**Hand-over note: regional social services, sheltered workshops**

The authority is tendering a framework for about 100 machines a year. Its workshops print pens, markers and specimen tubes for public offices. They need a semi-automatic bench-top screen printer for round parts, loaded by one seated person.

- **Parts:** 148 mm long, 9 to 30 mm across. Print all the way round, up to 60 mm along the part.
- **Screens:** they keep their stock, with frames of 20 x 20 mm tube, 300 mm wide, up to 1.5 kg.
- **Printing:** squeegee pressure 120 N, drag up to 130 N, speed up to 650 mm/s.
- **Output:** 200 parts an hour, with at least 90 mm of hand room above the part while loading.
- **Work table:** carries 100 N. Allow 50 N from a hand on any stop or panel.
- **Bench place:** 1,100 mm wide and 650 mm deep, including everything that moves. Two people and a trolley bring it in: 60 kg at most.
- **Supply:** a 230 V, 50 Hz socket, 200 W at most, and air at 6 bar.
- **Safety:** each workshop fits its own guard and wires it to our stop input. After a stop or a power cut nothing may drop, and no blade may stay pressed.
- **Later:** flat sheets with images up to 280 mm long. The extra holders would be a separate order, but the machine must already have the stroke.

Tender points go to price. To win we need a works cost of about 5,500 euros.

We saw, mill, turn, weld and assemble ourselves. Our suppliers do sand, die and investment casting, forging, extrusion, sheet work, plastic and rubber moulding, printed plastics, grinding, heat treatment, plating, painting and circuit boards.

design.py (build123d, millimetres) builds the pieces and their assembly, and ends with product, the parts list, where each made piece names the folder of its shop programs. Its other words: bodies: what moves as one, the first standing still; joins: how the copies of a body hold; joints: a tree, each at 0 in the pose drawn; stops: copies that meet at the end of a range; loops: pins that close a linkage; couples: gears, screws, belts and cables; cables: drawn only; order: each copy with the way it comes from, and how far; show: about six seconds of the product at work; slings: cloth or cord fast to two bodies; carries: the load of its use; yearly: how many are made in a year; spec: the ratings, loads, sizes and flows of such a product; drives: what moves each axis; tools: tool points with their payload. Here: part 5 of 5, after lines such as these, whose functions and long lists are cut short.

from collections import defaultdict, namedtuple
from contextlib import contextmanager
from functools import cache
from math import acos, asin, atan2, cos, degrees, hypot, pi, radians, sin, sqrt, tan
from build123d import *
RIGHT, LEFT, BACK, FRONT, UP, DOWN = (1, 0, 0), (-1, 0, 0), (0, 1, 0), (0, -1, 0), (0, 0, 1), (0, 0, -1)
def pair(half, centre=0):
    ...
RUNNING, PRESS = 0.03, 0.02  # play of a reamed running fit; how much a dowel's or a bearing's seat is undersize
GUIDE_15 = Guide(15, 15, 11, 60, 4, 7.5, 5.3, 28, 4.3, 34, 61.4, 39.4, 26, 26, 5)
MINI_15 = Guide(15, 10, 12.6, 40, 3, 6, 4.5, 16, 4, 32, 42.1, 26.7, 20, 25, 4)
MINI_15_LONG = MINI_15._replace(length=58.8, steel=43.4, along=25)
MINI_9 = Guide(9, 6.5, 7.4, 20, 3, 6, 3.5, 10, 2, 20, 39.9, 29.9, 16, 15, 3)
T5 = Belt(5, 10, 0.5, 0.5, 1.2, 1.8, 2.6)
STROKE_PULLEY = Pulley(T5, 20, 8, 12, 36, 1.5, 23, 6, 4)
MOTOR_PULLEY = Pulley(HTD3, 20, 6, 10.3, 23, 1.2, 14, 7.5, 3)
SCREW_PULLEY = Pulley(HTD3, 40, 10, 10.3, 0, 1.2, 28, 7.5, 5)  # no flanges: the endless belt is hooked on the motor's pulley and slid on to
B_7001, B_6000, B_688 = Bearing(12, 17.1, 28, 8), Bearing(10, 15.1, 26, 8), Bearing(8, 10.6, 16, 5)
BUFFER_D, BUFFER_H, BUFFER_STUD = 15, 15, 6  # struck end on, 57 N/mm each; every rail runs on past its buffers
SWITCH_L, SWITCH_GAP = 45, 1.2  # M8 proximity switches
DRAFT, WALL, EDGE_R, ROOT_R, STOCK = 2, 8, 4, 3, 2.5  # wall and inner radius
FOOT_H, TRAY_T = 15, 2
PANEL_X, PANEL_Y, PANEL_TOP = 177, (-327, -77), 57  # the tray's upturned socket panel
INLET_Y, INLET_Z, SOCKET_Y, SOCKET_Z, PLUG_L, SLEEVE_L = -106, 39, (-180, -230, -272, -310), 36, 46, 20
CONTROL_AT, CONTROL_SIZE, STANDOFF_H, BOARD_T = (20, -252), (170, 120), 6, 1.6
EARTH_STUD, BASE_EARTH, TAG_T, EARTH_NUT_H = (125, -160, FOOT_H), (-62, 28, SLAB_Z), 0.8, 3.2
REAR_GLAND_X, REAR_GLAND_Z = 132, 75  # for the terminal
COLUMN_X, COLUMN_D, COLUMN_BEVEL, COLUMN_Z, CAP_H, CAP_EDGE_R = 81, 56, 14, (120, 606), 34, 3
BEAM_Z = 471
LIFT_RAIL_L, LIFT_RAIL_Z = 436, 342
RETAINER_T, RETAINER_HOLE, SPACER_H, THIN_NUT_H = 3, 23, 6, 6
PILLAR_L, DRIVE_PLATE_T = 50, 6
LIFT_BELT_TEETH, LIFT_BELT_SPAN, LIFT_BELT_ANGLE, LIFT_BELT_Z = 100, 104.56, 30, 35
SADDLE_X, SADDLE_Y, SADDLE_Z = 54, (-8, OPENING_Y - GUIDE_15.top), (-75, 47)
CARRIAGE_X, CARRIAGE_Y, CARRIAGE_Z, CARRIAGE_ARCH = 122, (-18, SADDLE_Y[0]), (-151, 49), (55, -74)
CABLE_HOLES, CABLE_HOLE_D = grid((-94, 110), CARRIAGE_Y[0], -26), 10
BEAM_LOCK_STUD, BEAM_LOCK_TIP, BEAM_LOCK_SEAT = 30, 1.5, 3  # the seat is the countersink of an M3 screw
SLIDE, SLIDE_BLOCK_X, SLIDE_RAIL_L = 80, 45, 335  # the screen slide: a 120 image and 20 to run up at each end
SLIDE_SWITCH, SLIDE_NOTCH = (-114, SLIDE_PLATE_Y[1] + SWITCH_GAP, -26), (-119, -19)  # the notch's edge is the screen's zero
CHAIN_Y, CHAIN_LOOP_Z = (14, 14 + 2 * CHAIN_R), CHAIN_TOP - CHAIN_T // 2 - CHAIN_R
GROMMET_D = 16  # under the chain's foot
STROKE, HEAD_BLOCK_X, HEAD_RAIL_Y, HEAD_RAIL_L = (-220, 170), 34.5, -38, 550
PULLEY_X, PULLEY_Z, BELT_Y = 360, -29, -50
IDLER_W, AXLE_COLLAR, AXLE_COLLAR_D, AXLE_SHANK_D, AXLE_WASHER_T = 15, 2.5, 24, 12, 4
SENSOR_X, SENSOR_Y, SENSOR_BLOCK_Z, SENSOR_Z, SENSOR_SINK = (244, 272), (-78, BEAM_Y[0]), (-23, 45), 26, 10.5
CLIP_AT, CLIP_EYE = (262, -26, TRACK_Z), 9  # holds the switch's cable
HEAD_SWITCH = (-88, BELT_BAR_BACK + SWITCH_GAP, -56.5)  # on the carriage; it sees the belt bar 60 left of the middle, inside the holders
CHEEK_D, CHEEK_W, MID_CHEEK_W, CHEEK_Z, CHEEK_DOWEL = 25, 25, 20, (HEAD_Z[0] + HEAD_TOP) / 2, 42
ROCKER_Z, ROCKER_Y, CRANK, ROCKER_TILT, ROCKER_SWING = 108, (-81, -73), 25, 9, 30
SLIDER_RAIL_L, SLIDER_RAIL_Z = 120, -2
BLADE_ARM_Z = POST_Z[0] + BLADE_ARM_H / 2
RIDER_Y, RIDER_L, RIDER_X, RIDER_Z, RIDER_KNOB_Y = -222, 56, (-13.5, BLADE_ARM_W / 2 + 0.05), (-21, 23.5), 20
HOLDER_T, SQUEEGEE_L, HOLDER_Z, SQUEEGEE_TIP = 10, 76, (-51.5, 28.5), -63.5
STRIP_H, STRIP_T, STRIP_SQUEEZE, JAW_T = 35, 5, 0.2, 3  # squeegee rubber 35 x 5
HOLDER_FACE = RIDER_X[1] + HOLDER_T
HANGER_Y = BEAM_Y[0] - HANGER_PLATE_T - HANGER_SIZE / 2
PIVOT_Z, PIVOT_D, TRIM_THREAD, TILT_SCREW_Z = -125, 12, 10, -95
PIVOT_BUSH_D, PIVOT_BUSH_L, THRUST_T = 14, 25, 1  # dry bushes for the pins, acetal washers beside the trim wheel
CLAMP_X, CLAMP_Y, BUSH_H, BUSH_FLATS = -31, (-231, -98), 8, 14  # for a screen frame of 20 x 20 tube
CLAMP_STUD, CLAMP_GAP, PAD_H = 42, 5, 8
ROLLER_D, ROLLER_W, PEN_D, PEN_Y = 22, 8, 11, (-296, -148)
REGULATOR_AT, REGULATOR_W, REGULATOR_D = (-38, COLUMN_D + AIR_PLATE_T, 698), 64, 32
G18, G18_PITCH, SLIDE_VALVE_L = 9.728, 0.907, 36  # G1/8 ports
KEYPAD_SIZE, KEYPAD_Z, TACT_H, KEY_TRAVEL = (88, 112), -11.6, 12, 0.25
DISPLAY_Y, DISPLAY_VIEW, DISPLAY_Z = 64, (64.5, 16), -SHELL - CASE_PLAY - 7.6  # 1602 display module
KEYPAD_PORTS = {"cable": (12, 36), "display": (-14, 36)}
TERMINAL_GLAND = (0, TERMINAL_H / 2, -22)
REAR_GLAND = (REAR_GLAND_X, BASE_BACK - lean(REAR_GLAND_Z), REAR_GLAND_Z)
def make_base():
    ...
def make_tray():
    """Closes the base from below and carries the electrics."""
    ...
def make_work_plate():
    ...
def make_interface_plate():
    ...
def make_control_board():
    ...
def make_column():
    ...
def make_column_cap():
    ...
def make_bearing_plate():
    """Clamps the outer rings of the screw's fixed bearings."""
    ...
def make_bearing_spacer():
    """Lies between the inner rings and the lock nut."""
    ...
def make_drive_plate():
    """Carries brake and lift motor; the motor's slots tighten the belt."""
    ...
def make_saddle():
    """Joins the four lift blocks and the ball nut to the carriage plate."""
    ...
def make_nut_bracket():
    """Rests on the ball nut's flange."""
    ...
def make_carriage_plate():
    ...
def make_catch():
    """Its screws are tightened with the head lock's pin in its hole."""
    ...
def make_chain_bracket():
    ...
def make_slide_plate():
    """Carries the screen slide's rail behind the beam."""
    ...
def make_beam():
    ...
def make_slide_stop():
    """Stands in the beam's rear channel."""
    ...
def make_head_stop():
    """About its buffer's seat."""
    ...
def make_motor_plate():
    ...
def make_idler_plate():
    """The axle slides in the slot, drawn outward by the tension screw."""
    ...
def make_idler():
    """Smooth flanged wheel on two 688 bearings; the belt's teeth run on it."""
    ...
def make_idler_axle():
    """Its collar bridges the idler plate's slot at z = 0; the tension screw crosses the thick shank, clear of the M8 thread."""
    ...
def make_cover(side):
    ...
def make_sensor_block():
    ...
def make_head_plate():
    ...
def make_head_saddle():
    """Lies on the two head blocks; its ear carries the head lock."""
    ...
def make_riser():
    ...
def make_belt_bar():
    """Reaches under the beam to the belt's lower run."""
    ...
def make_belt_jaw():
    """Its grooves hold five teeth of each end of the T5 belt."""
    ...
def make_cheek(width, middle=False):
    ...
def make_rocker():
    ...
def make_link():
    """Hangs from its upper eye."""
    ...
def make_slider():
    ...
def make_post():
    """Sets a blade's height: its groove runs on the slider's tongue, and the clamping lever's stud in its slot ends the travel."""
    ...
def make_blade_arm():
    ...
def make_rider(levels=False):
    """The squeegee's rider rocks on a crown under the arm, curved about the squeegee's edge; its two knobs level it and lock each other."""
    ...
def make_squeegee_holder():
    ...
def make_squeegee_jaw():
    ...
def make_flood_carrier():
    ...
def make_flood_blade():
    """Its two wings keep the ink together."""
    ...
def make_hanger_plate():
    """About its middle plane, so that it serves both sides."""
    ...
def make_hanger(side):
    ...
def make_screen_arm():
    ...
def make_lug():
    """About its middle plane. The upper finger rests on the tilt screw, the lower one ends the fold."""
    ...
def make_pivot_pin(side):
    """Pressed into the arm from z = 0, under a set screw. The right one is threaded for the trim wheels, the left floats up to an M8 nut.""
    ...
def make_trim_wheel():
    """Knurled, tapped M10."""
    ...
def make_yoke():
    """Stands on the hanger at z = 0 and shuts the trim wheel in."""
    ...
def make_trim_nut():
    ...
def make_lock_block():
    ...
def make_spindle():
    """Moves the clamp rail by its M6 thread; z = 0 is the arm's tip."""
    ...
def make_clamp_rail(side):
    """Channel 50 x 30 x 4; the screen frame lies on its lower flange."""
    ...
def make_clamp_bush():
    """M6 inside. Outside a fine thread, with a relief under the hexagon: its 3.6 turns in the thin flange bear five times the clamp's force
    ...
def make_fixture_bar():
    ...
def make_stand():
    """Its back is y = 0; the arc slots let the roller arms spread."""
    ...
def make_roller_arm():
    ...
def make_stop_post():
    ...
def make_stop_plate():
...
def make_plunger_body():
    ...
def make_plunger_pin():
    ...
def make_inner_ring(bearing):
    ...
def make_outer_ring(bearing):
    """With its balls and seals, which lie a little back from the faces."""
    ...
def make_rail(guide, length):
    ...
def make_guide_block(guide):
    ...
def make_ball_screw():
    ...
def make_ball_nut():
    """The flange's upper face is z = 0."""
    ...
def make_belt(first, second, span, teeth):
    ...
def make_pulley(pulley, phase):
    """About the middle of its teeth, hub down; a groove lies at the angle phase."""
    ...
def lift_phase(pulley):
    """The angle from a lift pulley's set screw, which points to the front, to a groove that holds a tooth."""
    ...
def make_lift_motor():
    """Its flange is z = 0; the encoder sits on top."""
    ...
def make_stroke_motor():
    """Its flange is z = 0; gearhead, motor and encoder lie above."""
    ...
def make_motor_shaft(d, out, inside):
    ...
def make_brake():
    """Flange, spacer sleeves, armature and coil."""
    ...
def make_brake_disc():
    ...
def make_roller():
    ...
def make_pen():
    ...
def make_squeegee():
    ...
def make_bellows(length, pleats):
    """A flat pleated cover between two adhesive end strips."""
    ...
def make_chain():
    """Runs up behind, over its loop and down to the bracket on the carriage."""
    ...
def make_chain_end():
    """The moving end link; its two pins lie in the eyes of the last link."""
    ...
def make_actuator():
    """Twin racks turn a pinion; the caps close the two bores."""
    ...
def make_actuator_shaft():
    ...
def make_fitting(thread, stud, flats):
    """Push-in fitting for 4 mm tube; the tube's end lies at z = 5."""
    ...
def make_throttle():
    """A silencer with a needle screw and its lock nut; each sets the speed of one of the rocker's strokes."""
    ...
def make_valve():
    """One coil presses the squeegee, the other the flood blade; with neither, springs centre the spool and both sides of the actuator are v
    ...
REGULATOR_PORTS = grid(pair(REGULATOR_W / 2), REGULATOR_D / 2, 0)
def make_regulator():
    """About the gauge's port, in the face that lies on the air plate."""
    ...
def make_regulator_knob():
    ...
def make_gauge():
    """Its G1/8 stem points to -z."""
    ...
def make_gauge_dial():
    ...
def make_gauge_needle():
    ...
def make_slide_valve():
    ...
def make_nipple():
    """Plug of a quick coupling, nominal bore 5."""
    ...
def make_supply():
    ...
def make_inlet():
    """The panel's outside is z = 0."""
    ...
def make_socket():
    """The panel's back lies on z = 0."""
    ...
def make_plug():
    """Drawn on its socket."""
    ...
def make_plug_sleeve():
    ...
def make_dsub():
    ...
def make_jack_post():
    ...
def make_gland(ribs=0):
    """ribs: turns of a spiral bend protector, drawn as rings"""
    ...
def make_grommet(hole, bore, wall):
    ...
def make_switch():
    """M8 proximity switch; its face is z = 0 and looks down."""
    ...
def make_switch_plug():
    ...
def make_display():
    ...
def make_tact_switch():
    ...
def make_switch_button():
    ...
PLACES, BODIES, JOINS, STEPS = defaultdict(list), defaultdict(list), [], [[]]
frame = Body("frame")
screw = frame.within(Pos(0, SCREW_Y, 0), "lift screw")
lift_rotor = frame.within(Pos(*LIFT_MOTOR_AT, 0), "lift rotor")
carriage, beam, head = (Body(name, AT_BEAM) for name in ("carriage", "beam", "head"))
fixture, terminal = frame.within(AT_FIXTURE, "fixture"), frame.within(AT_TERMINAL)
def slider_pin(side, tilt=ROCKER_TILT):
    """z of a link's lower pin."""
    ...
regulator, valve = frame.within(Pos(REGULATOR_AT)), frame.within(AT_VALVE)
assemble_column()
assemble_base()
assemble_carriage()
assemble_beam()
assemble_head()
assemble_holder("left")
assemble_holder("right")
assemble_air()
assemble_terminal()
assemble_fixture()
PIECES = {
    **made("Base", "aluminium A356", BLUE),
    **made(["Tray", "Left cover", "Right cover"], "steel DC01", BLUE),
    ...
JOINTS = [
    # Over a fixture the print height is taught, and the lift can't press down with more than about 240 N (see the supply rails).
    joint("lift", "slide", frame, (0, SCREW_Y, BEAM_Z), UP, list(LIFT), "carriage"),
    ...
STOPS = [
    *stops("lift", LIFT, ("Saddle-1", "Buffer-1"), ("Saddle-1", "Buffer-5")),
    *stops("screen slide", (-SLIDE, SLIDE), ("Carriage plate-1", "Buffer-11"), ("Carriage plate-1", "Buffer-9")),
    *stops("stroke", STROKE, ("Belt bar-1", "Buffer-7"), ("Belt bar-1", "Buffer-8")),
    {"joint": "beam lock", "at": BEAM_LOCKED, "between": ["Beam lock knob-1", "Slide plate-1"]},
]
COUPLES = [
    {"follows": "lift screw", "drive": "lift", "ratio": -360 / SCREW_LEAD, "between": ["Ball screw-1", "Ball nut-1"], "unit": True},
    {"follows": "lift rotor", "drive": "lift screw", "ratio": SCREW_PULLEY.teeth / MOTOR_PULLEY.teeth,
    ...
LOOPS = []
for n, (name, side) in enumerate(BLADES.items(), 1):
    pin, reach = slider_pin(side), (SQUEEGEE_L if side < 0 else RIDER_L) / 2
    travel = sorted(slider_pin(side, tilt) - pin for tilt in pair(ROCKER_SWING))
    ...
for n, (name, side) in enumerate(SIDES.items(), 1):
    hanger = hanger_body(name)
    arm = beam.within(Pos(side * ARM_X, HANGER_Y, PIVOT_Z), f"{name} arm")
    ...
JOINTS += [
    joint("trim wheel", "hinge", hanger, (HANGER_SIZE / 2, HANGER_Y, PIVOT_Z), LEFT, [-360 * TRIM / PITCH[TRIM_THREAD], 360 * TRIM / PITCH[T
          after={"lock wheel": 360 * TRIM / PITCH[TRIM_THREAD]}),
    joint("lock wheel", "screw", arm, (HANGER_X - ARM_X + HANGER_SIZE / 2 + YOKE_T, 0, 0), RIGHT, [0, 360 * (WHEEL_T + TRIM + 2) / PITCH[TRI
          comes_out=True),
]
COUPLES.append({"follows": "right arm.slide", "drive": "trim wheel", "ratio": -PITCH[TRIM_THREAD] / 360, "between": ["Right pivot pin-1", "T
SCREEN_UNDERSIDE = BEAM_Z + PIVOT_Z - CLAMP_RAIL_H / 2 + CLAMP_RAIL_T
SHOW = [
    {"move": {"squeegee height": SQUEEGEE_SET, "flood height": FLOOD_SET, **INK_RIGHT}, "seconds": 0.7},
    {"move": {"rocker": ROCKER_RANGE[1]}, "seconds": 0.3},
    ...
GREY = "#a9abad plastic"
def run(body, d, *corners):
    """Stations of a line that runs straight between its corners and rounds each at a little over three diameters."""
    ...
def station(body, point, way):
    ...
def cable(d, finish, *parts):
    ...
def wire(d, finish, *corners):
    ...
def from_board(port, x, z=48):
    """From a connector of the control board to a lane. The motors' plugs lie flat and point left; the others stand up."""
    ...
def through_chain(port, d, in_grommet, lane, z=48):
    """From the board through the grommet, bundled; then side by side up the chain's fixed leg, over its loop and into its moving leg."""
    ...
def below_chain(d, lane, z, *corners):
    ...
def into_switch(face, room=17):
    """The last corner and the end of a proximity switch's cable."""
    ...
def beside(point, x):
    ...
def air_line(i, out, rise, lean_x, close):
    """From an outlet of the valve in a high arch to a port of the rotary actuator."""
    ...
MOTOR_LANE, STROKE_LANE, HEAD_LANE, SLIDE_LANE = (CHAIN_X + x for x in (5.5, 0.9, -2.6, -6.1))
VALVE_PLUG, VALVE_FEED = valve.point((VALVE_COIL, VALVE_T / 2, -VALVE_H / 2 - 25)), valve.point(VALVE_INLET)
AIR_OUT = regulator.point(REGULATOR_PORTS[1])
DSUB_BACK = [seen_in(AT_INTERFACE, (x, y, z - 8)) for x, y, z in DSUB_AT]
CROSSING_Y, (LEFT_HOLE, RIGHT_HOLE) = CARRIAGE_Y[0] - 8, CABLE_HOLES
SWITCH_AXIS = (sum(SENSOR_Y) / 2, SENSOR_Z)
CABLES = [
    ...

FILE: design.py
    cable(3.2, GREY, through_chain("stroke switch", 3.2, (-2.2, 3.1), STROKE_LANE, 44),
          below_chain(3.2, STROKE_LANE, 15, (LEFT_HOLE[0], CHAIN_Y[0], LEFT_HOLE[2]), (LEFT_HOLE[0], CROSSING_Y, LEFT_HOLE[2]),
                      (RIGHT_HOLE[0], CROSSING_Y, RIGHT_HOLE[2]), (RIGHT_HOLE[0], 12, RIGHT_HOLE[2]), (135, 28, -30)),
          station(carriage, (205, 65, -20), (1, 0, 1)),  # hangs slack too
          station(beam, (228, -4, 50), (0.5, -1, 0.2)), *[station(beam, (x, CLIP_AT[1], CLIP_AT[2] + CLIP_EYE), RIGHT) for x in pair(4, CLIP_AT[0])],
          station(beam, (350, -14, 58), (1, 0, 0.1)), station(beam, (408, -38, 65), FRONT), station(beam, (375, -69, 43), (-1, 0, -0.55)),
          station(beam, (SENSOR_X[0] + SWITCH_L + 40.5, *SWITCH_AXIS), LEFT)),
    cable(3.2, GREY, through_chain("head switch", 3.2, (-2.2, -3.1), HEAD_LANE, 52), below_chain(3.2, HEAD_LANE, 10, (HEAD_LANE, 38, -20), *into_switch(HEAD_SWITCH))),
    cable(3.2, GREY, through_chain("slide switch", 3.2, (-3.8, 0), SLIDE_LANE), below_chain(3.2, SLIDE_LANE, 30, (SLIDE_SWITCH[0], 29, 0), *into_switch(SLIDE_SWITCH))),
    cable(5, GREY, run(frame, 5, *from_board("terminal", 121), (121, -160, 53), (121, 20, 54), (REAR_GLAND_X, 55, REAR_GLAND_Z - 2), REAR_GLAND,
                       (REAR_GLAND_X, 168, REAR_GLAND_Z + 1.5), (128, 150, 215), (125, 125, 600)),
          run(terminal, 5, (-8, 70, -62), (-6, 146, -58), (0, 146, TERMINAL_GLAND[2]), (0, 60, TERMINAL_GLAND[2] - 1),
              (*KEYPAD_PORTS["cable"], KEYPAD_Z - BOARD_T))),
    cable(1.2, GREY, run(terminal, 1.2, (*KEYPAD_PORTS["display"], KEYPAD_Z - BOARD_T), (*KEYPAD_PORTS["display"], -20),
                         (KEYPAD_PORTS["display"][0], DISPLAY_Y + 15.5, -20), (KEYPAD_PORTS["display"][0], DISPLAY_Y + 15.5, DISPLAY_Z - BOARD_T))),
    wire(4, GREY, *from_board("inputs", 129), (129, -160, 53), (129, -60, 53), (129, -10, DSUB_BACK[0][2]), beside(DSUB_BACK[0], 129), DSUB_BACK[0]),
    wire(4, GREY, *from_board("outputs", 137), (137, -160, 53), beside(DSUB_BACK[1], 137), DSUB_BACK[1]),
    *[wire(3.5, GREY, *from_board(port, 108, SOCKET_Z + 2), (148, y, SOCKET_Z), (PANEL_X - TRAY_T - 12, y, SOCKET_Z))
      for port, y in zip(("stop out", "stop in", "foot switch", "turntable"), SOCKET_Y)],
    wire(4, GREY, beside(AIR_OUT, AIR_OUT[0] + 5), beside(AIR_OUT, 24), (20, 85, 650), (-32, 70, 595), beside(VALVE_FEED, -32), beside(VALVE_FEED, VALVE_FEED[0] - 5)),
    air_line(0, 56, 40, 34, -8),
    air_line(1, 62, 47, 47, 5),
]


if __name__ == "__main__":
    assembly = Compound(children=[
        PLACES["Base"][0] * make_base(),  # Base-1
        *[at * make_outer_ring(B_7001) for at in PLACES["Fixed bearing outer ring"]],  # Fixed bearing outer ring
        *[at * make_inner_ring(B_7001) for at in PLACES["Fixed bearing inner ring"]],  # Fixed bearing inner ring
        PLACES["Bearing plate"][0] * make_bearing_plate(),  # Bearing plate-1
        PLACES["Column"][0] * make_column(),  # Column-1
        *[at * make_rail(GUIDE_15, LIFT_RAIL_L) for at in PLACES["Lift rail"]],  # Lift rail
        *[at * make_guide_block(GUIDE_15) for at in PLACES["Lift block"]],  # Lift block
        *[at * make_buffer(BUFFER_D, BUFFER_H, 4, BUFFER_STUD) for at in PLACES["Buffer"]],  # Buffer
        *[at * make_switch() for at in PLACES["Lift switch"]],  # Lift switch
        *[at * make_nut(8, 13, 4) for at in PLACES["Thin nut M8x1"]],  # Thin nut M8x1
        PLACES["Ball screw"][0] * make_ball_screw(),  # Ball screw-1
        PLACES["Ball nut"][0] * make_ball_nut(),  # Ball nut-1
        PLACES["Nut bracket"][0] * make_nut_bracket(),  # Nut bracket-1
        PLACES["Saddle"][0] * make_saddle(),  # Saddle-1
        PLACES["Bearing spacer"][0] * make_bearing_spacer(),  # Bearing spacer-1
        *[at * make_nut(12, 18, THIN_NUT_H) for at in PLACES["Thin nut M12x1"]],  # Thin nut M12x1
        PLACES["Shaft key"][0] * make_shaft_key(),  # Shaft key-1
        PLACES["Drive plate"][0] * make_drive_plate(),  # Drive plate-1
        PLACES["Brake"][0] * make_brake(),  # Brake-1
        PLACES["Brake disc"][0] * make_brake_disc(),  # Brake disc-1
        PLACES["Lift motor"][0] * make_lift_motor(),  # Lift motor-1
        PLACES["Lift motor shaft"][0] * make_motor_shaft(6, 28, 40),  # Lift motor shaft-1
        *[at * make_ring(6.4, 10, PILLAR_L) for at in PLACES["Pillar"]],  # Pillar
        PLACES["Screw pulley"][0] * make_pulley(SCREW_PULLEY, lift_phase(SCREW_PULLEY)),  # Screw pulley-1
        PLACES["Motor pulley"][0] * make_pulley(MOTOR_PULLEY, lift_phase(MOTOR_PULLEY)),  # Motor pulley-1
        PLACES["Lift belt"][0] * make_belt(MOTOR_PULLEY, SCREW_PULLEY, LIFT_BELT_SPAN, LIFT_BELT_TEETH),  # Lift belt-1
        PLACES["Top bearing outer ring"][0] * make_outer_ring(B_6000),  # Top bearing outer ring-1
        PLACES["Top bearing inner ring"][0] * make_inner_ring(B_6000),  # Top bearing inner ring-1
        PLACES["Circlip 10"][0] * make_circlip(9.6, 1.8, 1),  # Circlip 10-1
        PLACES["Column cap"][0] * make_column_cap(),  # Column cap-1
        *[at * make_buffer_post() for at in PLACES["Buffer post"]],  # Buffer post
        PLACES["Hole plug"][0] * make_hole_plug(),  # Hole plug-1
        PLACES["Lower bellows"][0] * make_bellows(BEAM_Z + SADDLE_Z[0] - COLUMN_Z[0], 20),  # Lower bellows-1
        PLACES["Upper bellows"][0] * make_bellows(COLUMN_Z[1] - BEAM_Z - SADDLE_Z[1], 17),  # Upper bellows-1
        PLACES["Grommet"][0] * make_grommet(GROMMET_D, 11, WALL),  # Grommet-1
        *[at * make_ring(4.3, 8, TAG_T) for at in PLACES["Earth tag"]],  # Earth tag
        *[at * make_gland() for at in PLACES["Cable gland"]],  # Cable gland
        PLACES["Interface plate"][0] * make_interface_plate(),  # Interface plate-1
        *[at * make_dsub() for at in PLACES["Interface socket"]],  # Interface socket
        *[at * make_jack_post() for at in PLACES["Jack post"]],  # Jack post
        PLACES["Tray"][0] * make_tray(),  # Tray-1
        *[at * make_ring(3, 4.2, TRAY_T + STANDOFF_H) for at in PLACES["Standoff"]],  # Standoff
        PLACES["Earth stud"][0] * make_dowel(4, 12),  # Earth stud-1
        *[at * make_nut(4, 7, EARTH_NUT_H) for at in PLACES["Nut M4"]],  # Nut M4
        *[at * make_socket() for at in PLACES["Socket"]],  # Socket
        *[at * make_nut(16, 18, 2) for at in PLACES["Socket nut"]],  # Socket nut
        PLACES["Mains inlet"][0] * make_inlet(),  # Mains inlet-1
        PLACES["Power supply"][0] * make_supply(),  # Power supply-1
        PLACES["Control board"][0] * make_control_board(),  # Control board-1
        *[at * make_buffer(40, FOOT_H, 8, 20) for at in PLACES["Foot"]],  # Foot
        *[at * make_plug() for at in PLACES["Plug"]],  # Plug
        *[at * make_plug_sleeve() for at in PLACES["Plug sleeve"]],  # Plug sleeve
        PLACES["Work plate"][0] * make_work_plate(),  # Work plate-1
        PLACES["Carriage plate"][0] * make_carriage_plate(),  # Carriage plate-1
        *[at * make_guide_block(MINI_15_LONG) for at in PLACES["Slide block"]],  # Slide block
        *[at * make_grommet(CABLE_HOLE_D, 6.5, CARRIAGE_Y[1] - CARRIAGE_Y[0]) for at in PLACES["Small grommet"]],  # Small grommet
        PLACES["Chain bracket"][0] * make_chain_bracket(),  # Chain bracket-1
        PLACES["Catch"][0] * make_catch(),  # Catch-1
        PLACES["Beam lock knob"][0] * make_knob(20, 6, BEAM_LOCK_STUD, 7, BEAM_LOCK_TIP),  # Beam lock knob-1
        PLACES["Slide switch"][0] * make_switch(),  # Slide switch-1
        PLACES["Head switch"][0] * make_switch(),  # Head switch-1
        PLACES["Chain end"][0] * make_chain_end(),  # Chain end-1
        PLACES["Cable chain"][0] * make_chain(),  # Cable chain-1
        PLACES["Slide plate"][0] * make_slide_plate(),  # Slide plate-1
        PLACES["Slide rail"][0] * make_rail(MINI_15, SLIDE_RAIL_L),  # Slide rail-1
        PLACES["Beam"][0] * make_beam(),  # Beam-1
        *[at * make_slot_nut(6) for at in PLACES["Slot nut M6"]],  # Slot nut M6
        PLACES["Slot nut M5"][0] * make_slot_nut(5),  # Slot nut M5-1
        PLACES["Head rail"][0] * make_rail(MINI_15, HEAD_RAIL_L),  # Head rail-1
        *[at * make_guide_block(MINI_15_LONG) for at in PLACES["Head block"]],  # Head block
        PLACES["Cable clip"][0] * make_cable_clip(),  # Cable clip-1
        *[at * make_head_stop() for at in PLACES["Head stop"]],  # Head stop
        *[at * make_slide_stop() for at in PLACES["Slide stop"]],  # Slide stop
        PLACES["Motor plate"][0] * make_motor_plate(),  # Motor plate-1
        PLACES["Stroke motor"][0] * make_stroke_motor(),  # Stroke motor-1
        PLACES["Stroke motor shaft"][0] * make_motor_shaft(8, 25, 30),  # Stroke motor shaft-1
        PLACES["Stroke pulley"][0] * make_pulley(STROKE_PULLEY, 0),  # Stroke pulley-1
        PLACES["Idler plate"][0] * make_idler_plate(),  # Idler plate-1
        PLACES["Idler axle"][0] * make_idler_axle(),  # Idler axle-1
        PLACES["Large washer M8"][0] * make_ring(8.4, 23, AXLE_WASHER_T),  # Large washer M8-1
        PLACES["Nut M8"][0] * make_nut(8, 13, 6.8),  # Nut M8-1
        PLACES["Idler"][0] * make_idler(),  # Idler-1
        *[at * make_outer_ring(B_688) for at in PLACES["Idler bearing outer ring"]],  # Idler bearing outer ring
        *[at * make_inner_ring(B_688) for at in PLACES["Idler bearing inner ring"]],  # Idler bearing inner ring
        PLACES["Circlip 8"][0] * make_circlip(7.6, 1.5, 0.8),  # Circlip 8-1
        PLACES["Sensor block"][0] * make_sensor_block(),  # Sensor block-1
        PLACES["Stroke switch"][0] * make_switch(),  # Stroke switch-1
        PLACES["Switch plug"][0] * make_switch_plug(),  # Switch plug-1
        PLACES["Head plate"][0] * make_head_plate(),  # Head plate-1
        *[at * make_rail(MINI_9, SLIDER_RAIL_L) for at in PLACES["Slider rail"]],  # Slider rail
        *[at * make_guide_block(MINI_9) for at in PLACES["Slider block"]],  # Slider block
        PLACES["Magnet"][0] * make_magnet(),  # Magnet-1
        PLACES["Head saddle"][0] * make_head_saddle(),  # Head saddle-1
        PLACES["Belt bar"][0] * make_belt_bar(),  # Belt bar-1
        PLACES["Belt jaw"][0] * make_belt_jaw(),  # Belt jaw-1
        PLACES["Stroke belt"][0] * make_belt(STROKE_PULLEY, STROKE_PULLEY, 2 * PULLEY_X, 4 * PULLEY_X // T5.pitch + STROKE_PULLEY.teeth),  # Stroke belt-1
        PLACES["Left cover"][0] * make_cover(-1),  # Left cover-1
        PLACES["Right cover"][0] * make_cover(1),  # Right cover-1
        PLACES["Head lock"][0] * make_plunger_body(),  # Head lock-1
        PLACES["Head lock pin"][0] * make_plunger_pin(),  # Head lock pin-1
        *[at * make_cheek(CHEEK_W) for at in PLACES["Cheek"]],  # Cheek
        PLACES["Middle cheek"][0] * make_cheek(MID_CHEEK_W, middle=True),  # Middle cheek-1
        PLACES["Riser"][0] * make_riser(),  # Riser-1
        PLACES["Rotary actuator"][0] * make_actuator(),  # Rotary actuator-1
        PLACES["Actuator shaft"][0] * make_actuator_shaft(),  # Actuator shaft-1
        *[at * make_fitting(5, 4, 10) for at in PLACES["Fitting M5"]],  # Fitting M5
        PLACES["Rocker"][0] * make_rocker(),  # Rocker-1
        PLACES["Large washer M4"][0] * make_ring(4.3, 12, 1),  # Large washer M4-1
        *[at * make_slider() for at in PLACES["Slider"]],  # Slider
        *[at * make_link() for at in PLACES["Link"]],  # Link
        *[at * make_shoulder_screw() for at in PLACES["Shoulder screw"]],  # Shoulder screw
        *[at * make_post() for at in PLACES["Post"]],  # Post
        *[at * make_blade_arm() for at in PLACES["Blade arm"]],  # Blade arm
        *[at * make_ring(6.4, 12, 1.6) for at in PLACES["Washer M6"]],  # Washer M6
        *[at * make_ring(6.4, 18, 1.6) for at in PLACES["Large washer M6"]],  # Large washer M6
        *[at * make_clamping_lever() for at in PLACES["Clamping lever"]],  # Clamping lever
        PLACES["Squeegee rider"][0] * make_rider(levels=True),  # Squeegee rider-1
        PLACES["Rider"][0] * make_rider(),  # Rider-1
        PLACES["Squeegee holder"][0] * make_squeegee_holder(),  # Squeegee holder-1
        PLACES["Squeegee"][0] * make_squeegee(),  # Squeegee-1
        PLACES["Squeegee jaw"][0] * make_squeegee_jaw(),  # Squeegee jaw-1
        *[at * make_knob(20, 5, 16, 7) for at in PLACES["Rider knob"]],  # Rider knob
        PLACES["Flood carrier"][0] * make_flood_carrier(),  # Flood carrier-1
        PLACES["Flood blade"][0] * make_flood_blade(),  # Flood blade-1
        *[at * make_hanger_plate() for at in PLACES["Hanger plate"]],  # Hanger plate
        PLACES["Left hanger"][0] * make_hanger(-1),  # Left hanger-1
        *[at * make_ring(PIVOT_D, PIVOT_BUSH_D + 2 * PRESS, PIVOT_BUSH_L) for at in PLACES["Pivot bush"]],  # Pivot bush
        *[at * make_screen_arm() for at in PLACES["Screen arm"]],  # Screen arm
        PLACES["Left pivot pin"][0] * make_pivot_pin(-1),  # Left pivot pin-1
        *[at * make_lug() for at in PLACES["Lug"]],  # Lug
        PLACES["Left clamp rail"][0] * make_clamp_rail(-1),  # Left clamp rail-1
        *[at * make_trim_nut() for at in PLACES["Trim nut"]],  # Trim nut
        *[at * make_lock_block() for at in PLACES["Lock block"]],  # Lock block
        *[at * make_clamp_bush() for at in PLACES["Clamp bush"]],  # Clamp bush
        *[at * make_knob(30, 6, CLAMP_STUD, 6) for at in PLACES["Clamp knob"]],  # Clamp knob
        *[at * make_thrust_pad() for at in PLACES["Thrust pad"]],  # Thrust pad
        *[at * make_spindle() for at in PLACES["Spindle"]],  # Spindle
        *[at * make_trim_knob() for at in PLACES["Trim knob"]],  # Trim knob
        *[at * make_knob_cap() for at in PLACES["Knob cap"]],  # Knob cap
        *[at * make_knob(30, 6, 14, 7) for at in PLACES["Lock knob"]],  # Lock knob
        *[at * make_nut(6, 10, 5.2) for at in PLACES["Nut M6"]],  # Nut M6
        PLACES["Washer M8"][0] * make_ring(8.4, 16, 1.6),  # Washer M8-1
        PLACES["Lock nut M8"][0] * make_nut(8, 13, 6.8, 2.4),  # Lock nut M8-1
        PLACES["Right hanger"][0] * make_hanger(1),  # Right hanger-1
        PLACES["Right pivot pin"][0] * make_pivot_pin(1),  # Right pivot pin-1
        PLACES["Right clamp rail"][0] * make_clamp_rail(1),  # Right clamp rail-1
        *[at * make_trim_wheel() for at in PLACES["Trim wheel"]],  # Trim wheel
        *[at * make_ring(10.5, 20, THRUST_T) for at in PLACES["Thrust washer"]],  # Thrust washer
        PLACES["Yoke"][0] * make_yoke(),  # Yoke-1
        PLACES["Fixture bar"][0] * make_fixture_bar(),  # Fixture bar-1
        PLACES["Stop post"][0] * make_stop_post(),  # Stop post-1
        *[at * make_stand() for at in PLACES["Stand"]],  # Stand
        *[at * make_roller_arm() for at in PLACES["Roller arm"]],  # Roller arm
        *[at * make_roller() for at in PLACES["Roller"]],  # Roller
        *[at * make_ring(5, 9, ROLLER_W) for at in PLACES["Roller hub"]],  # Roller hub
        PLACES["Stop plate"][0] * make_stop_plate(),  # Stop plate-1
        PLACES["Nut M5"][0] * make_nut(5, 8, 4.7),  # Nut M5-1
        PLACES["Rear stop"][0] * make_rear_stop(),  # Rear stop-1
        PLACES["Pen"][0] * make_pen(),  # Pen-1
        PLACES["Valve"][0] * make_valve(),  # Valve-1
        *[at * make_fitting(G18, 6, 13) for at in PLACES["Fitting G18"]],  # Fitting G18
        *[at * make_throttle() for at in PLACES["Throttle"]],  # Throttle
        PLACES["Air plate"][0] * make_air_plate(),  # Air plate-1
        PLACES["Regulator"][0] * make_regulator(),  # Regulator-1
        PLACES["Regulator knob"][0] * make_regulator_knob(),  # Regulator knob-1
        PLACES["Gauge"][0] * make_gauge(),  # Gauge-1
        PLACES["Gauge dial"][0] * make_gauge_dial(),  # Gauge dial-1
        PLACES["Gauge needle"][0] * make_gauge_needle(),  # Gauge needle-1
        PLACES["Slide valve"][0] * make_slide_valve(),  # Slide valve-1
        PLACES["Air nipple"][0] * make_nipple(),  # Air nipple-1
        PLACES["Terminal bracket"][0] * make_terminal_bracket(),  # Terminal bracket-1
        PLACES["Cradle"][0] * make_cradle(),  # Cradle-1
        PLACES["Terminal front"][0] * make_terminal_front(),  # Terminal front-1
        PLACES["Pane"][0] * make_pane(),  # Pane-1
        PLACES["Foil"][0] * make_foil(),  # Foil-1
        PLACES["Display"][0] * make_display(),  # Display-1
        PLACES["Keypad board"][0] * make_keypad_board(),  # Keypad board-1
        *[at * make_tact_switch() for at in PLACES["Tactile switch"]],  # Tactile switch
        *[at * make_switch_button() for at in PLACES["Switch button"]],  # Switch button
        PLACES["Terminal back"][0] * make_terminal_back(),  # Terminal back-1
        PLACES["Spiral gland"][0] * make_gland(ribs=3),  # Spiral gland-1
        PLACES["Gland nut"][0] * make_nut(12, 15, 3),  # Gland nut-1
        *[at * make_button_screw(3, 5) for at in PLACES["Button screw M3x5"]],  # Button screw M3x5
        *[at * make_button_screw(3, 6) for at in PLACES["Button screw M3x6"]],  # Button screw M3x6
        *[at * make_button_screw(3, 8) for at in PLACES["Button screw M3x8"]],  # Button screw M3x8
        PLACES["Button screw M4x6"][0] * make_button_screw(4, 6),  # Button screw M4x6-1
        *[at * make_button_screw(4, 8) for at in PLACES["Button screw M4x8"]],  # Button screw M4x8
        *[at * make_button_screw(4, 10) for at in PLACES["Button screw M4x10"]],  # Button screw M4x10
        *[at * make_button_screw(4, 12) for at in PLACES["Button screw M4x12"]],  # Button screw M4x12
        *[at * make_button_screw(5, 8) for at in PLACES["Button screw M5x8"]],  # Button screw M5x8
        *[at * make_button_screw(5, 12) for at in PLACES["Button screw M5x12"]],  # Button screw M5x12
        *[at * make_button_screw(5, 14) for at in PLACES["Button screw M5x14"]],  # Button screw M5x14
        *[at * make_button_screw(6, 16) for at in PLACES["Button screw M6x16"]],  # Button screw M6x16
        *[at * make_button_screw(6, 20) for at in PLACES["Button screw M6x20"]],  # Button screw M6x20
        *[at * make_cap_screw(3, 8) for at in PLACES["Cap screw M3x8"]],  # Cap screw M3x8
        *[at * make_cap_screw(3, 10) for at in PLACES["Cap screw M3x10"]],  # Cap screw M3x10
        *[at * make_cap_screw(3, 12) for at in PLACES["Cap screw M3x12"]],  # Cap screw M3x12
        *[at * make_cap_screw(3, 20) for at in PLACES["Cap screw M3x20"]],  # Cap screw M3x20
        *[at * make_cap_screw(3, 25) for at in PLACES["Cap screw M3x25"]],  # Cap screw M3x25
        *[at * make_cap_screw(3, 30) for at in PLACES["Cap screw M3x30"]],  # Cap screw M3x30
        *[at * make_cap_screw(4, 10) for at in PLACES["Cap screw M4x10"]],  # Cap screw M4x10
        *[at * make_cap_screw(4, 12) for at in PLACES["Cap screw M4x12"]],  # Cap screw M4x12
        *[at * make_cap_screw(4, 16) for at in PLACES["Cap screw M4x16"]],  # Cap screw M4x16
        *[at * make_cap_screw(4, 25) for at in PLACES["Cap screw M4x25"]],  # Cap screw M4x25
        PLACES["Cap screw M4x45"][0] * make_cap_screw(4, 45),  # Cap screw M4x45-1
        *[at * make_cap_screw(4, 70) for at in PLACES["Cap screw M4x70"]],  # Cap screw M4x70
        *[at * make_cap_screw(5, 16) for at in PLACES["Cap screw M5x16"]],  # Cap screw M5x16
        *[at * make_cap_screw(5, 20) for at in PLACES["Cap screw M5x20"]],  # Cap screw M5x20
        *[at * make_cap_screw(5, 35) for at in PLACES["Cap screw M5x35"]],  # Cap screw M5x35
        *[at * make_cap_screw(6, 14) for at in PLACES["Cap screw M6x14"]],  # Cap screw M6x14
        PLACES["Cap screw M6x16"][0] * make_cap_screw(6, 16),  # Cap screw M6x16-1
        *[at * make_cap_screw(6, 25) for at in PLACES["Cap screw M6x25"]],  # Cap screw M6x25
        *[at * make_cap_screw(6, 45) for at in PLACES["Cap screw M6x45"]],  # Cap screw M6x45
        *[at * make_cap_screw(8, 40) for at in PLACES["Cap screw M8x40"]],  # Cap screw M8x40
        PLACES["Set screw M3x4"][0] * make_set_screw(3, 4),  # Set screw M3x4-1
        PLACES["Set screw M4x6"][0] * make_set_screw(4, 6),  # Set screw M4x6-1
        *[at * make_set_screw(4, 10) for at in PLACES["Set screw M4x10"]],  # Set screw M4x10
        *[at * make_set_screw(5, 6) for at in PLACES["Set screw M5x6"]],  # Set screw M5x6
        PLACES["Set screw M5x8"][0] * make_set_screw(5, 8),  # Set screw M5x8-1
        PLACES["Set screw M5x25"][0] * make_set_screw(5, 25),  # Set screw M5x25-1
        *[at * make_set_screw(6, 45) for at in PLACES["Set screw M6x45"]],  # Set screw M6x45
        *[at * make_sunk_screw(3, 8) for at in PLACES["Sunk screw M3x8"]],  # Sunk screw M3x8
        *[at * make_sunk_screw(4, 8) for at in PLACES["Sunk screw M4x8"]],  # Sunk screw M4x8
        *[at * make_sunk_screw(4, 10) for at in PLACES["Sunk screw M4x10"]],  # Sunk screw M4x10
        *[at * make_sunk_screw(6, 20) for at in PLACES["Sunk screw M6x20"]],  # Sunk screw M6x20
        *[at * make_sunk_screw(6, 70) for at in PLACES["Sunk screw M6x70"]],  # Sunk screw M6x70
        *[at * make_tapping_screw(2.2, 6.5) for at in PLACES["Tapping screw 2.2x6.5"]],  # Tapping screw 2.2x6.5
        *[at * make_tapping_screw(2.9, 9.5) for at in PLACES["Tapping screw 2.9x9.5"]],  # Tapping screw 2.9x9.5
        *[at * make_dowel(3, 24) for at in PLACES["Dowel 3x24"]],  # Dowel 3x24
        *[at * make_dowel(4, 20) for at in PLACES["Dowel 4x20"]],  # Dowel 4x20
        *[at * make_dowel(5, 16) for at in PLACES["Dowel 5x16"]],  # Dowel 5x16
        *[at * make_dowel(6, 12) for at in PLACES["Dowel 6x12"]],  # Dowel 6x12
        *[at * make_dowel(6, 16) for at in PLACES["Dowel 6x16"]],  # Dowel 6x16
    ])

product = {
    "name": "Bench-top screen printer with one column",
    "yearly": 100,
    "pieces": PIECES,
    "bodies": dict(BODIES),
    "joins": JOINS,

    "joints": JOINTS,
    "stops": STOPS,
    "loops": LOOPS,
    "couples": COUPLES,
    "slings": [[copy, "frame", "carriage"] for copy in ("Lower bellows-1", "Upper bellows-1", "Cable chain-1")],
    # Supply rails
    #   230 V 50 Hz, 1 A: fused and switched inlet to the power supply; earth to the tray's stud, and on to the supply and the base.
    #   24 V, 7 A of 8.4: power supply to the control board. One resettable fuse feeds logic, switches, brake and valve, another all that is plugged in outside.
    #   24 V motor rail, 6 A at most (both motors together, by their shunts): through two force-guided 8 A relays in series. The loop between the first two
    #     round sockets feeds their coils; it is open until a guard's switch is wired to its two plugs. Each relay has its own transistor
    #     and a break contact that the processor reads, so a welded one is found at the next reset. The storage capacitor lies before them.
    #     Dropped, they close the rail over 4.7 ohm, which brakes both motors. Above 26 V a second 4.7 ohm takes what the motors feed back.
    #   24 V holding rail, 0.45 A: through the relays' second poles to brake and valve. No motor can feed it, so a stop or a power cut sets the
    #     brake, also on the way down, and centres the valve, which vents the actuator. The processor reads the loop too, and shuts both bridges.
    #   5 V, 0.3 A: the board's regulator, for processor, encoders and terminal.
    # Loads and inputs
    #   Lift motor (3.8 A, limited to 4.5) and encoder: first bridge, hybrid cable 2 x 1 + 4 x 0.14 mm2 in the base. The leg that drives it down
    #     is fed through 47 ohm: 0.5 A, or 65 N, on top of the carriage's 175 N, which alone lowers it at full speed.
    #   Stroke motor (5.4 A, limited to 6) and encoder: second bridge, hybrid cable through the chain.
    #   Brake (0.3 A) and the valve's two coils (0.13 A each): a low-side switch and a free-wheel diode each; two- and three-core cables.
    #   Top and bottom switch of the lift, slide switch, head switch, stroke switch, foot switch, turntable: filtered dividers and a low-side
    #     switch; three- and four-core cables. Round work is homed on the slide switch, flat work between the holders on the head switch,
    #     and without them on the stroke switch. Homing creeps at a fifth of the current; which switch answers tells how the two locks are set.
    #   Interface: two inputs and two outputs through optocouplers; four-core cables.
    #   Terminal: 5 V and a two-wire bus, four-core cable through the housing's rear gland.
    "cables": CABLES,
    "order": STEPS[0],
    "show": SHOW,
    "drives": [
        {"joint": "lift", "by": ["Lift motor-1", "Lift motor shaft-1"], "rated": 470, "peak": 560, "speed": 100, "brake": True},
        {"joint": "stroke", "by": ["Stroke motor-1", "Stroke motor shaft-1"], "rated": 130, "peak": 143, "speed": 650},
        {"joint": "rocker", "by": ["Rotary actuator-1", "Actuator shaft-1"], "rated": 3, "peak": 3, "speed": 300},
    ],
    "tools": [
        {"on": "Squeegee-1", "at": head.point((HOLDER_FACE - STRIP_T / 2 - CRANK, RIDER_Y, slider_pin(-1) + BLADE_ARM_Z + SQUEEGEE_TIP)), "payload_kg": 0.1},
        {"on": "Right clamp rail-1", "at": [0, HANGER_Y + sum(CLAMP_Y) / 2, SCREEN_UNDERSIDE], "payload_kg": 1.5},  # the screen
    ],
    "carries": [{"on": ["Work plate-1"], "newtons": 100}],
    "spec": {"grams": 50000, "size": [820, None, None], "volts": 230, "watts": 200,
             "loads": [{"on": "Squeegee holder-1", "newtons": 120, "way": list(UP)}, {"on": "Squeegee holder-1", "newtons": 130, "way": list(LEFT)}],
             "flows": [{"of": "air", "bar": 6, "bore": 2.5, "in": regulator.point(beside(REGULATOR_PORTS[0], -REGULATOR_W / 2 - SLIDE_VALVE_L - 22)),
                        "out": beside(AIR_OUT, AIR_OUT[0] + 15)}]},
}
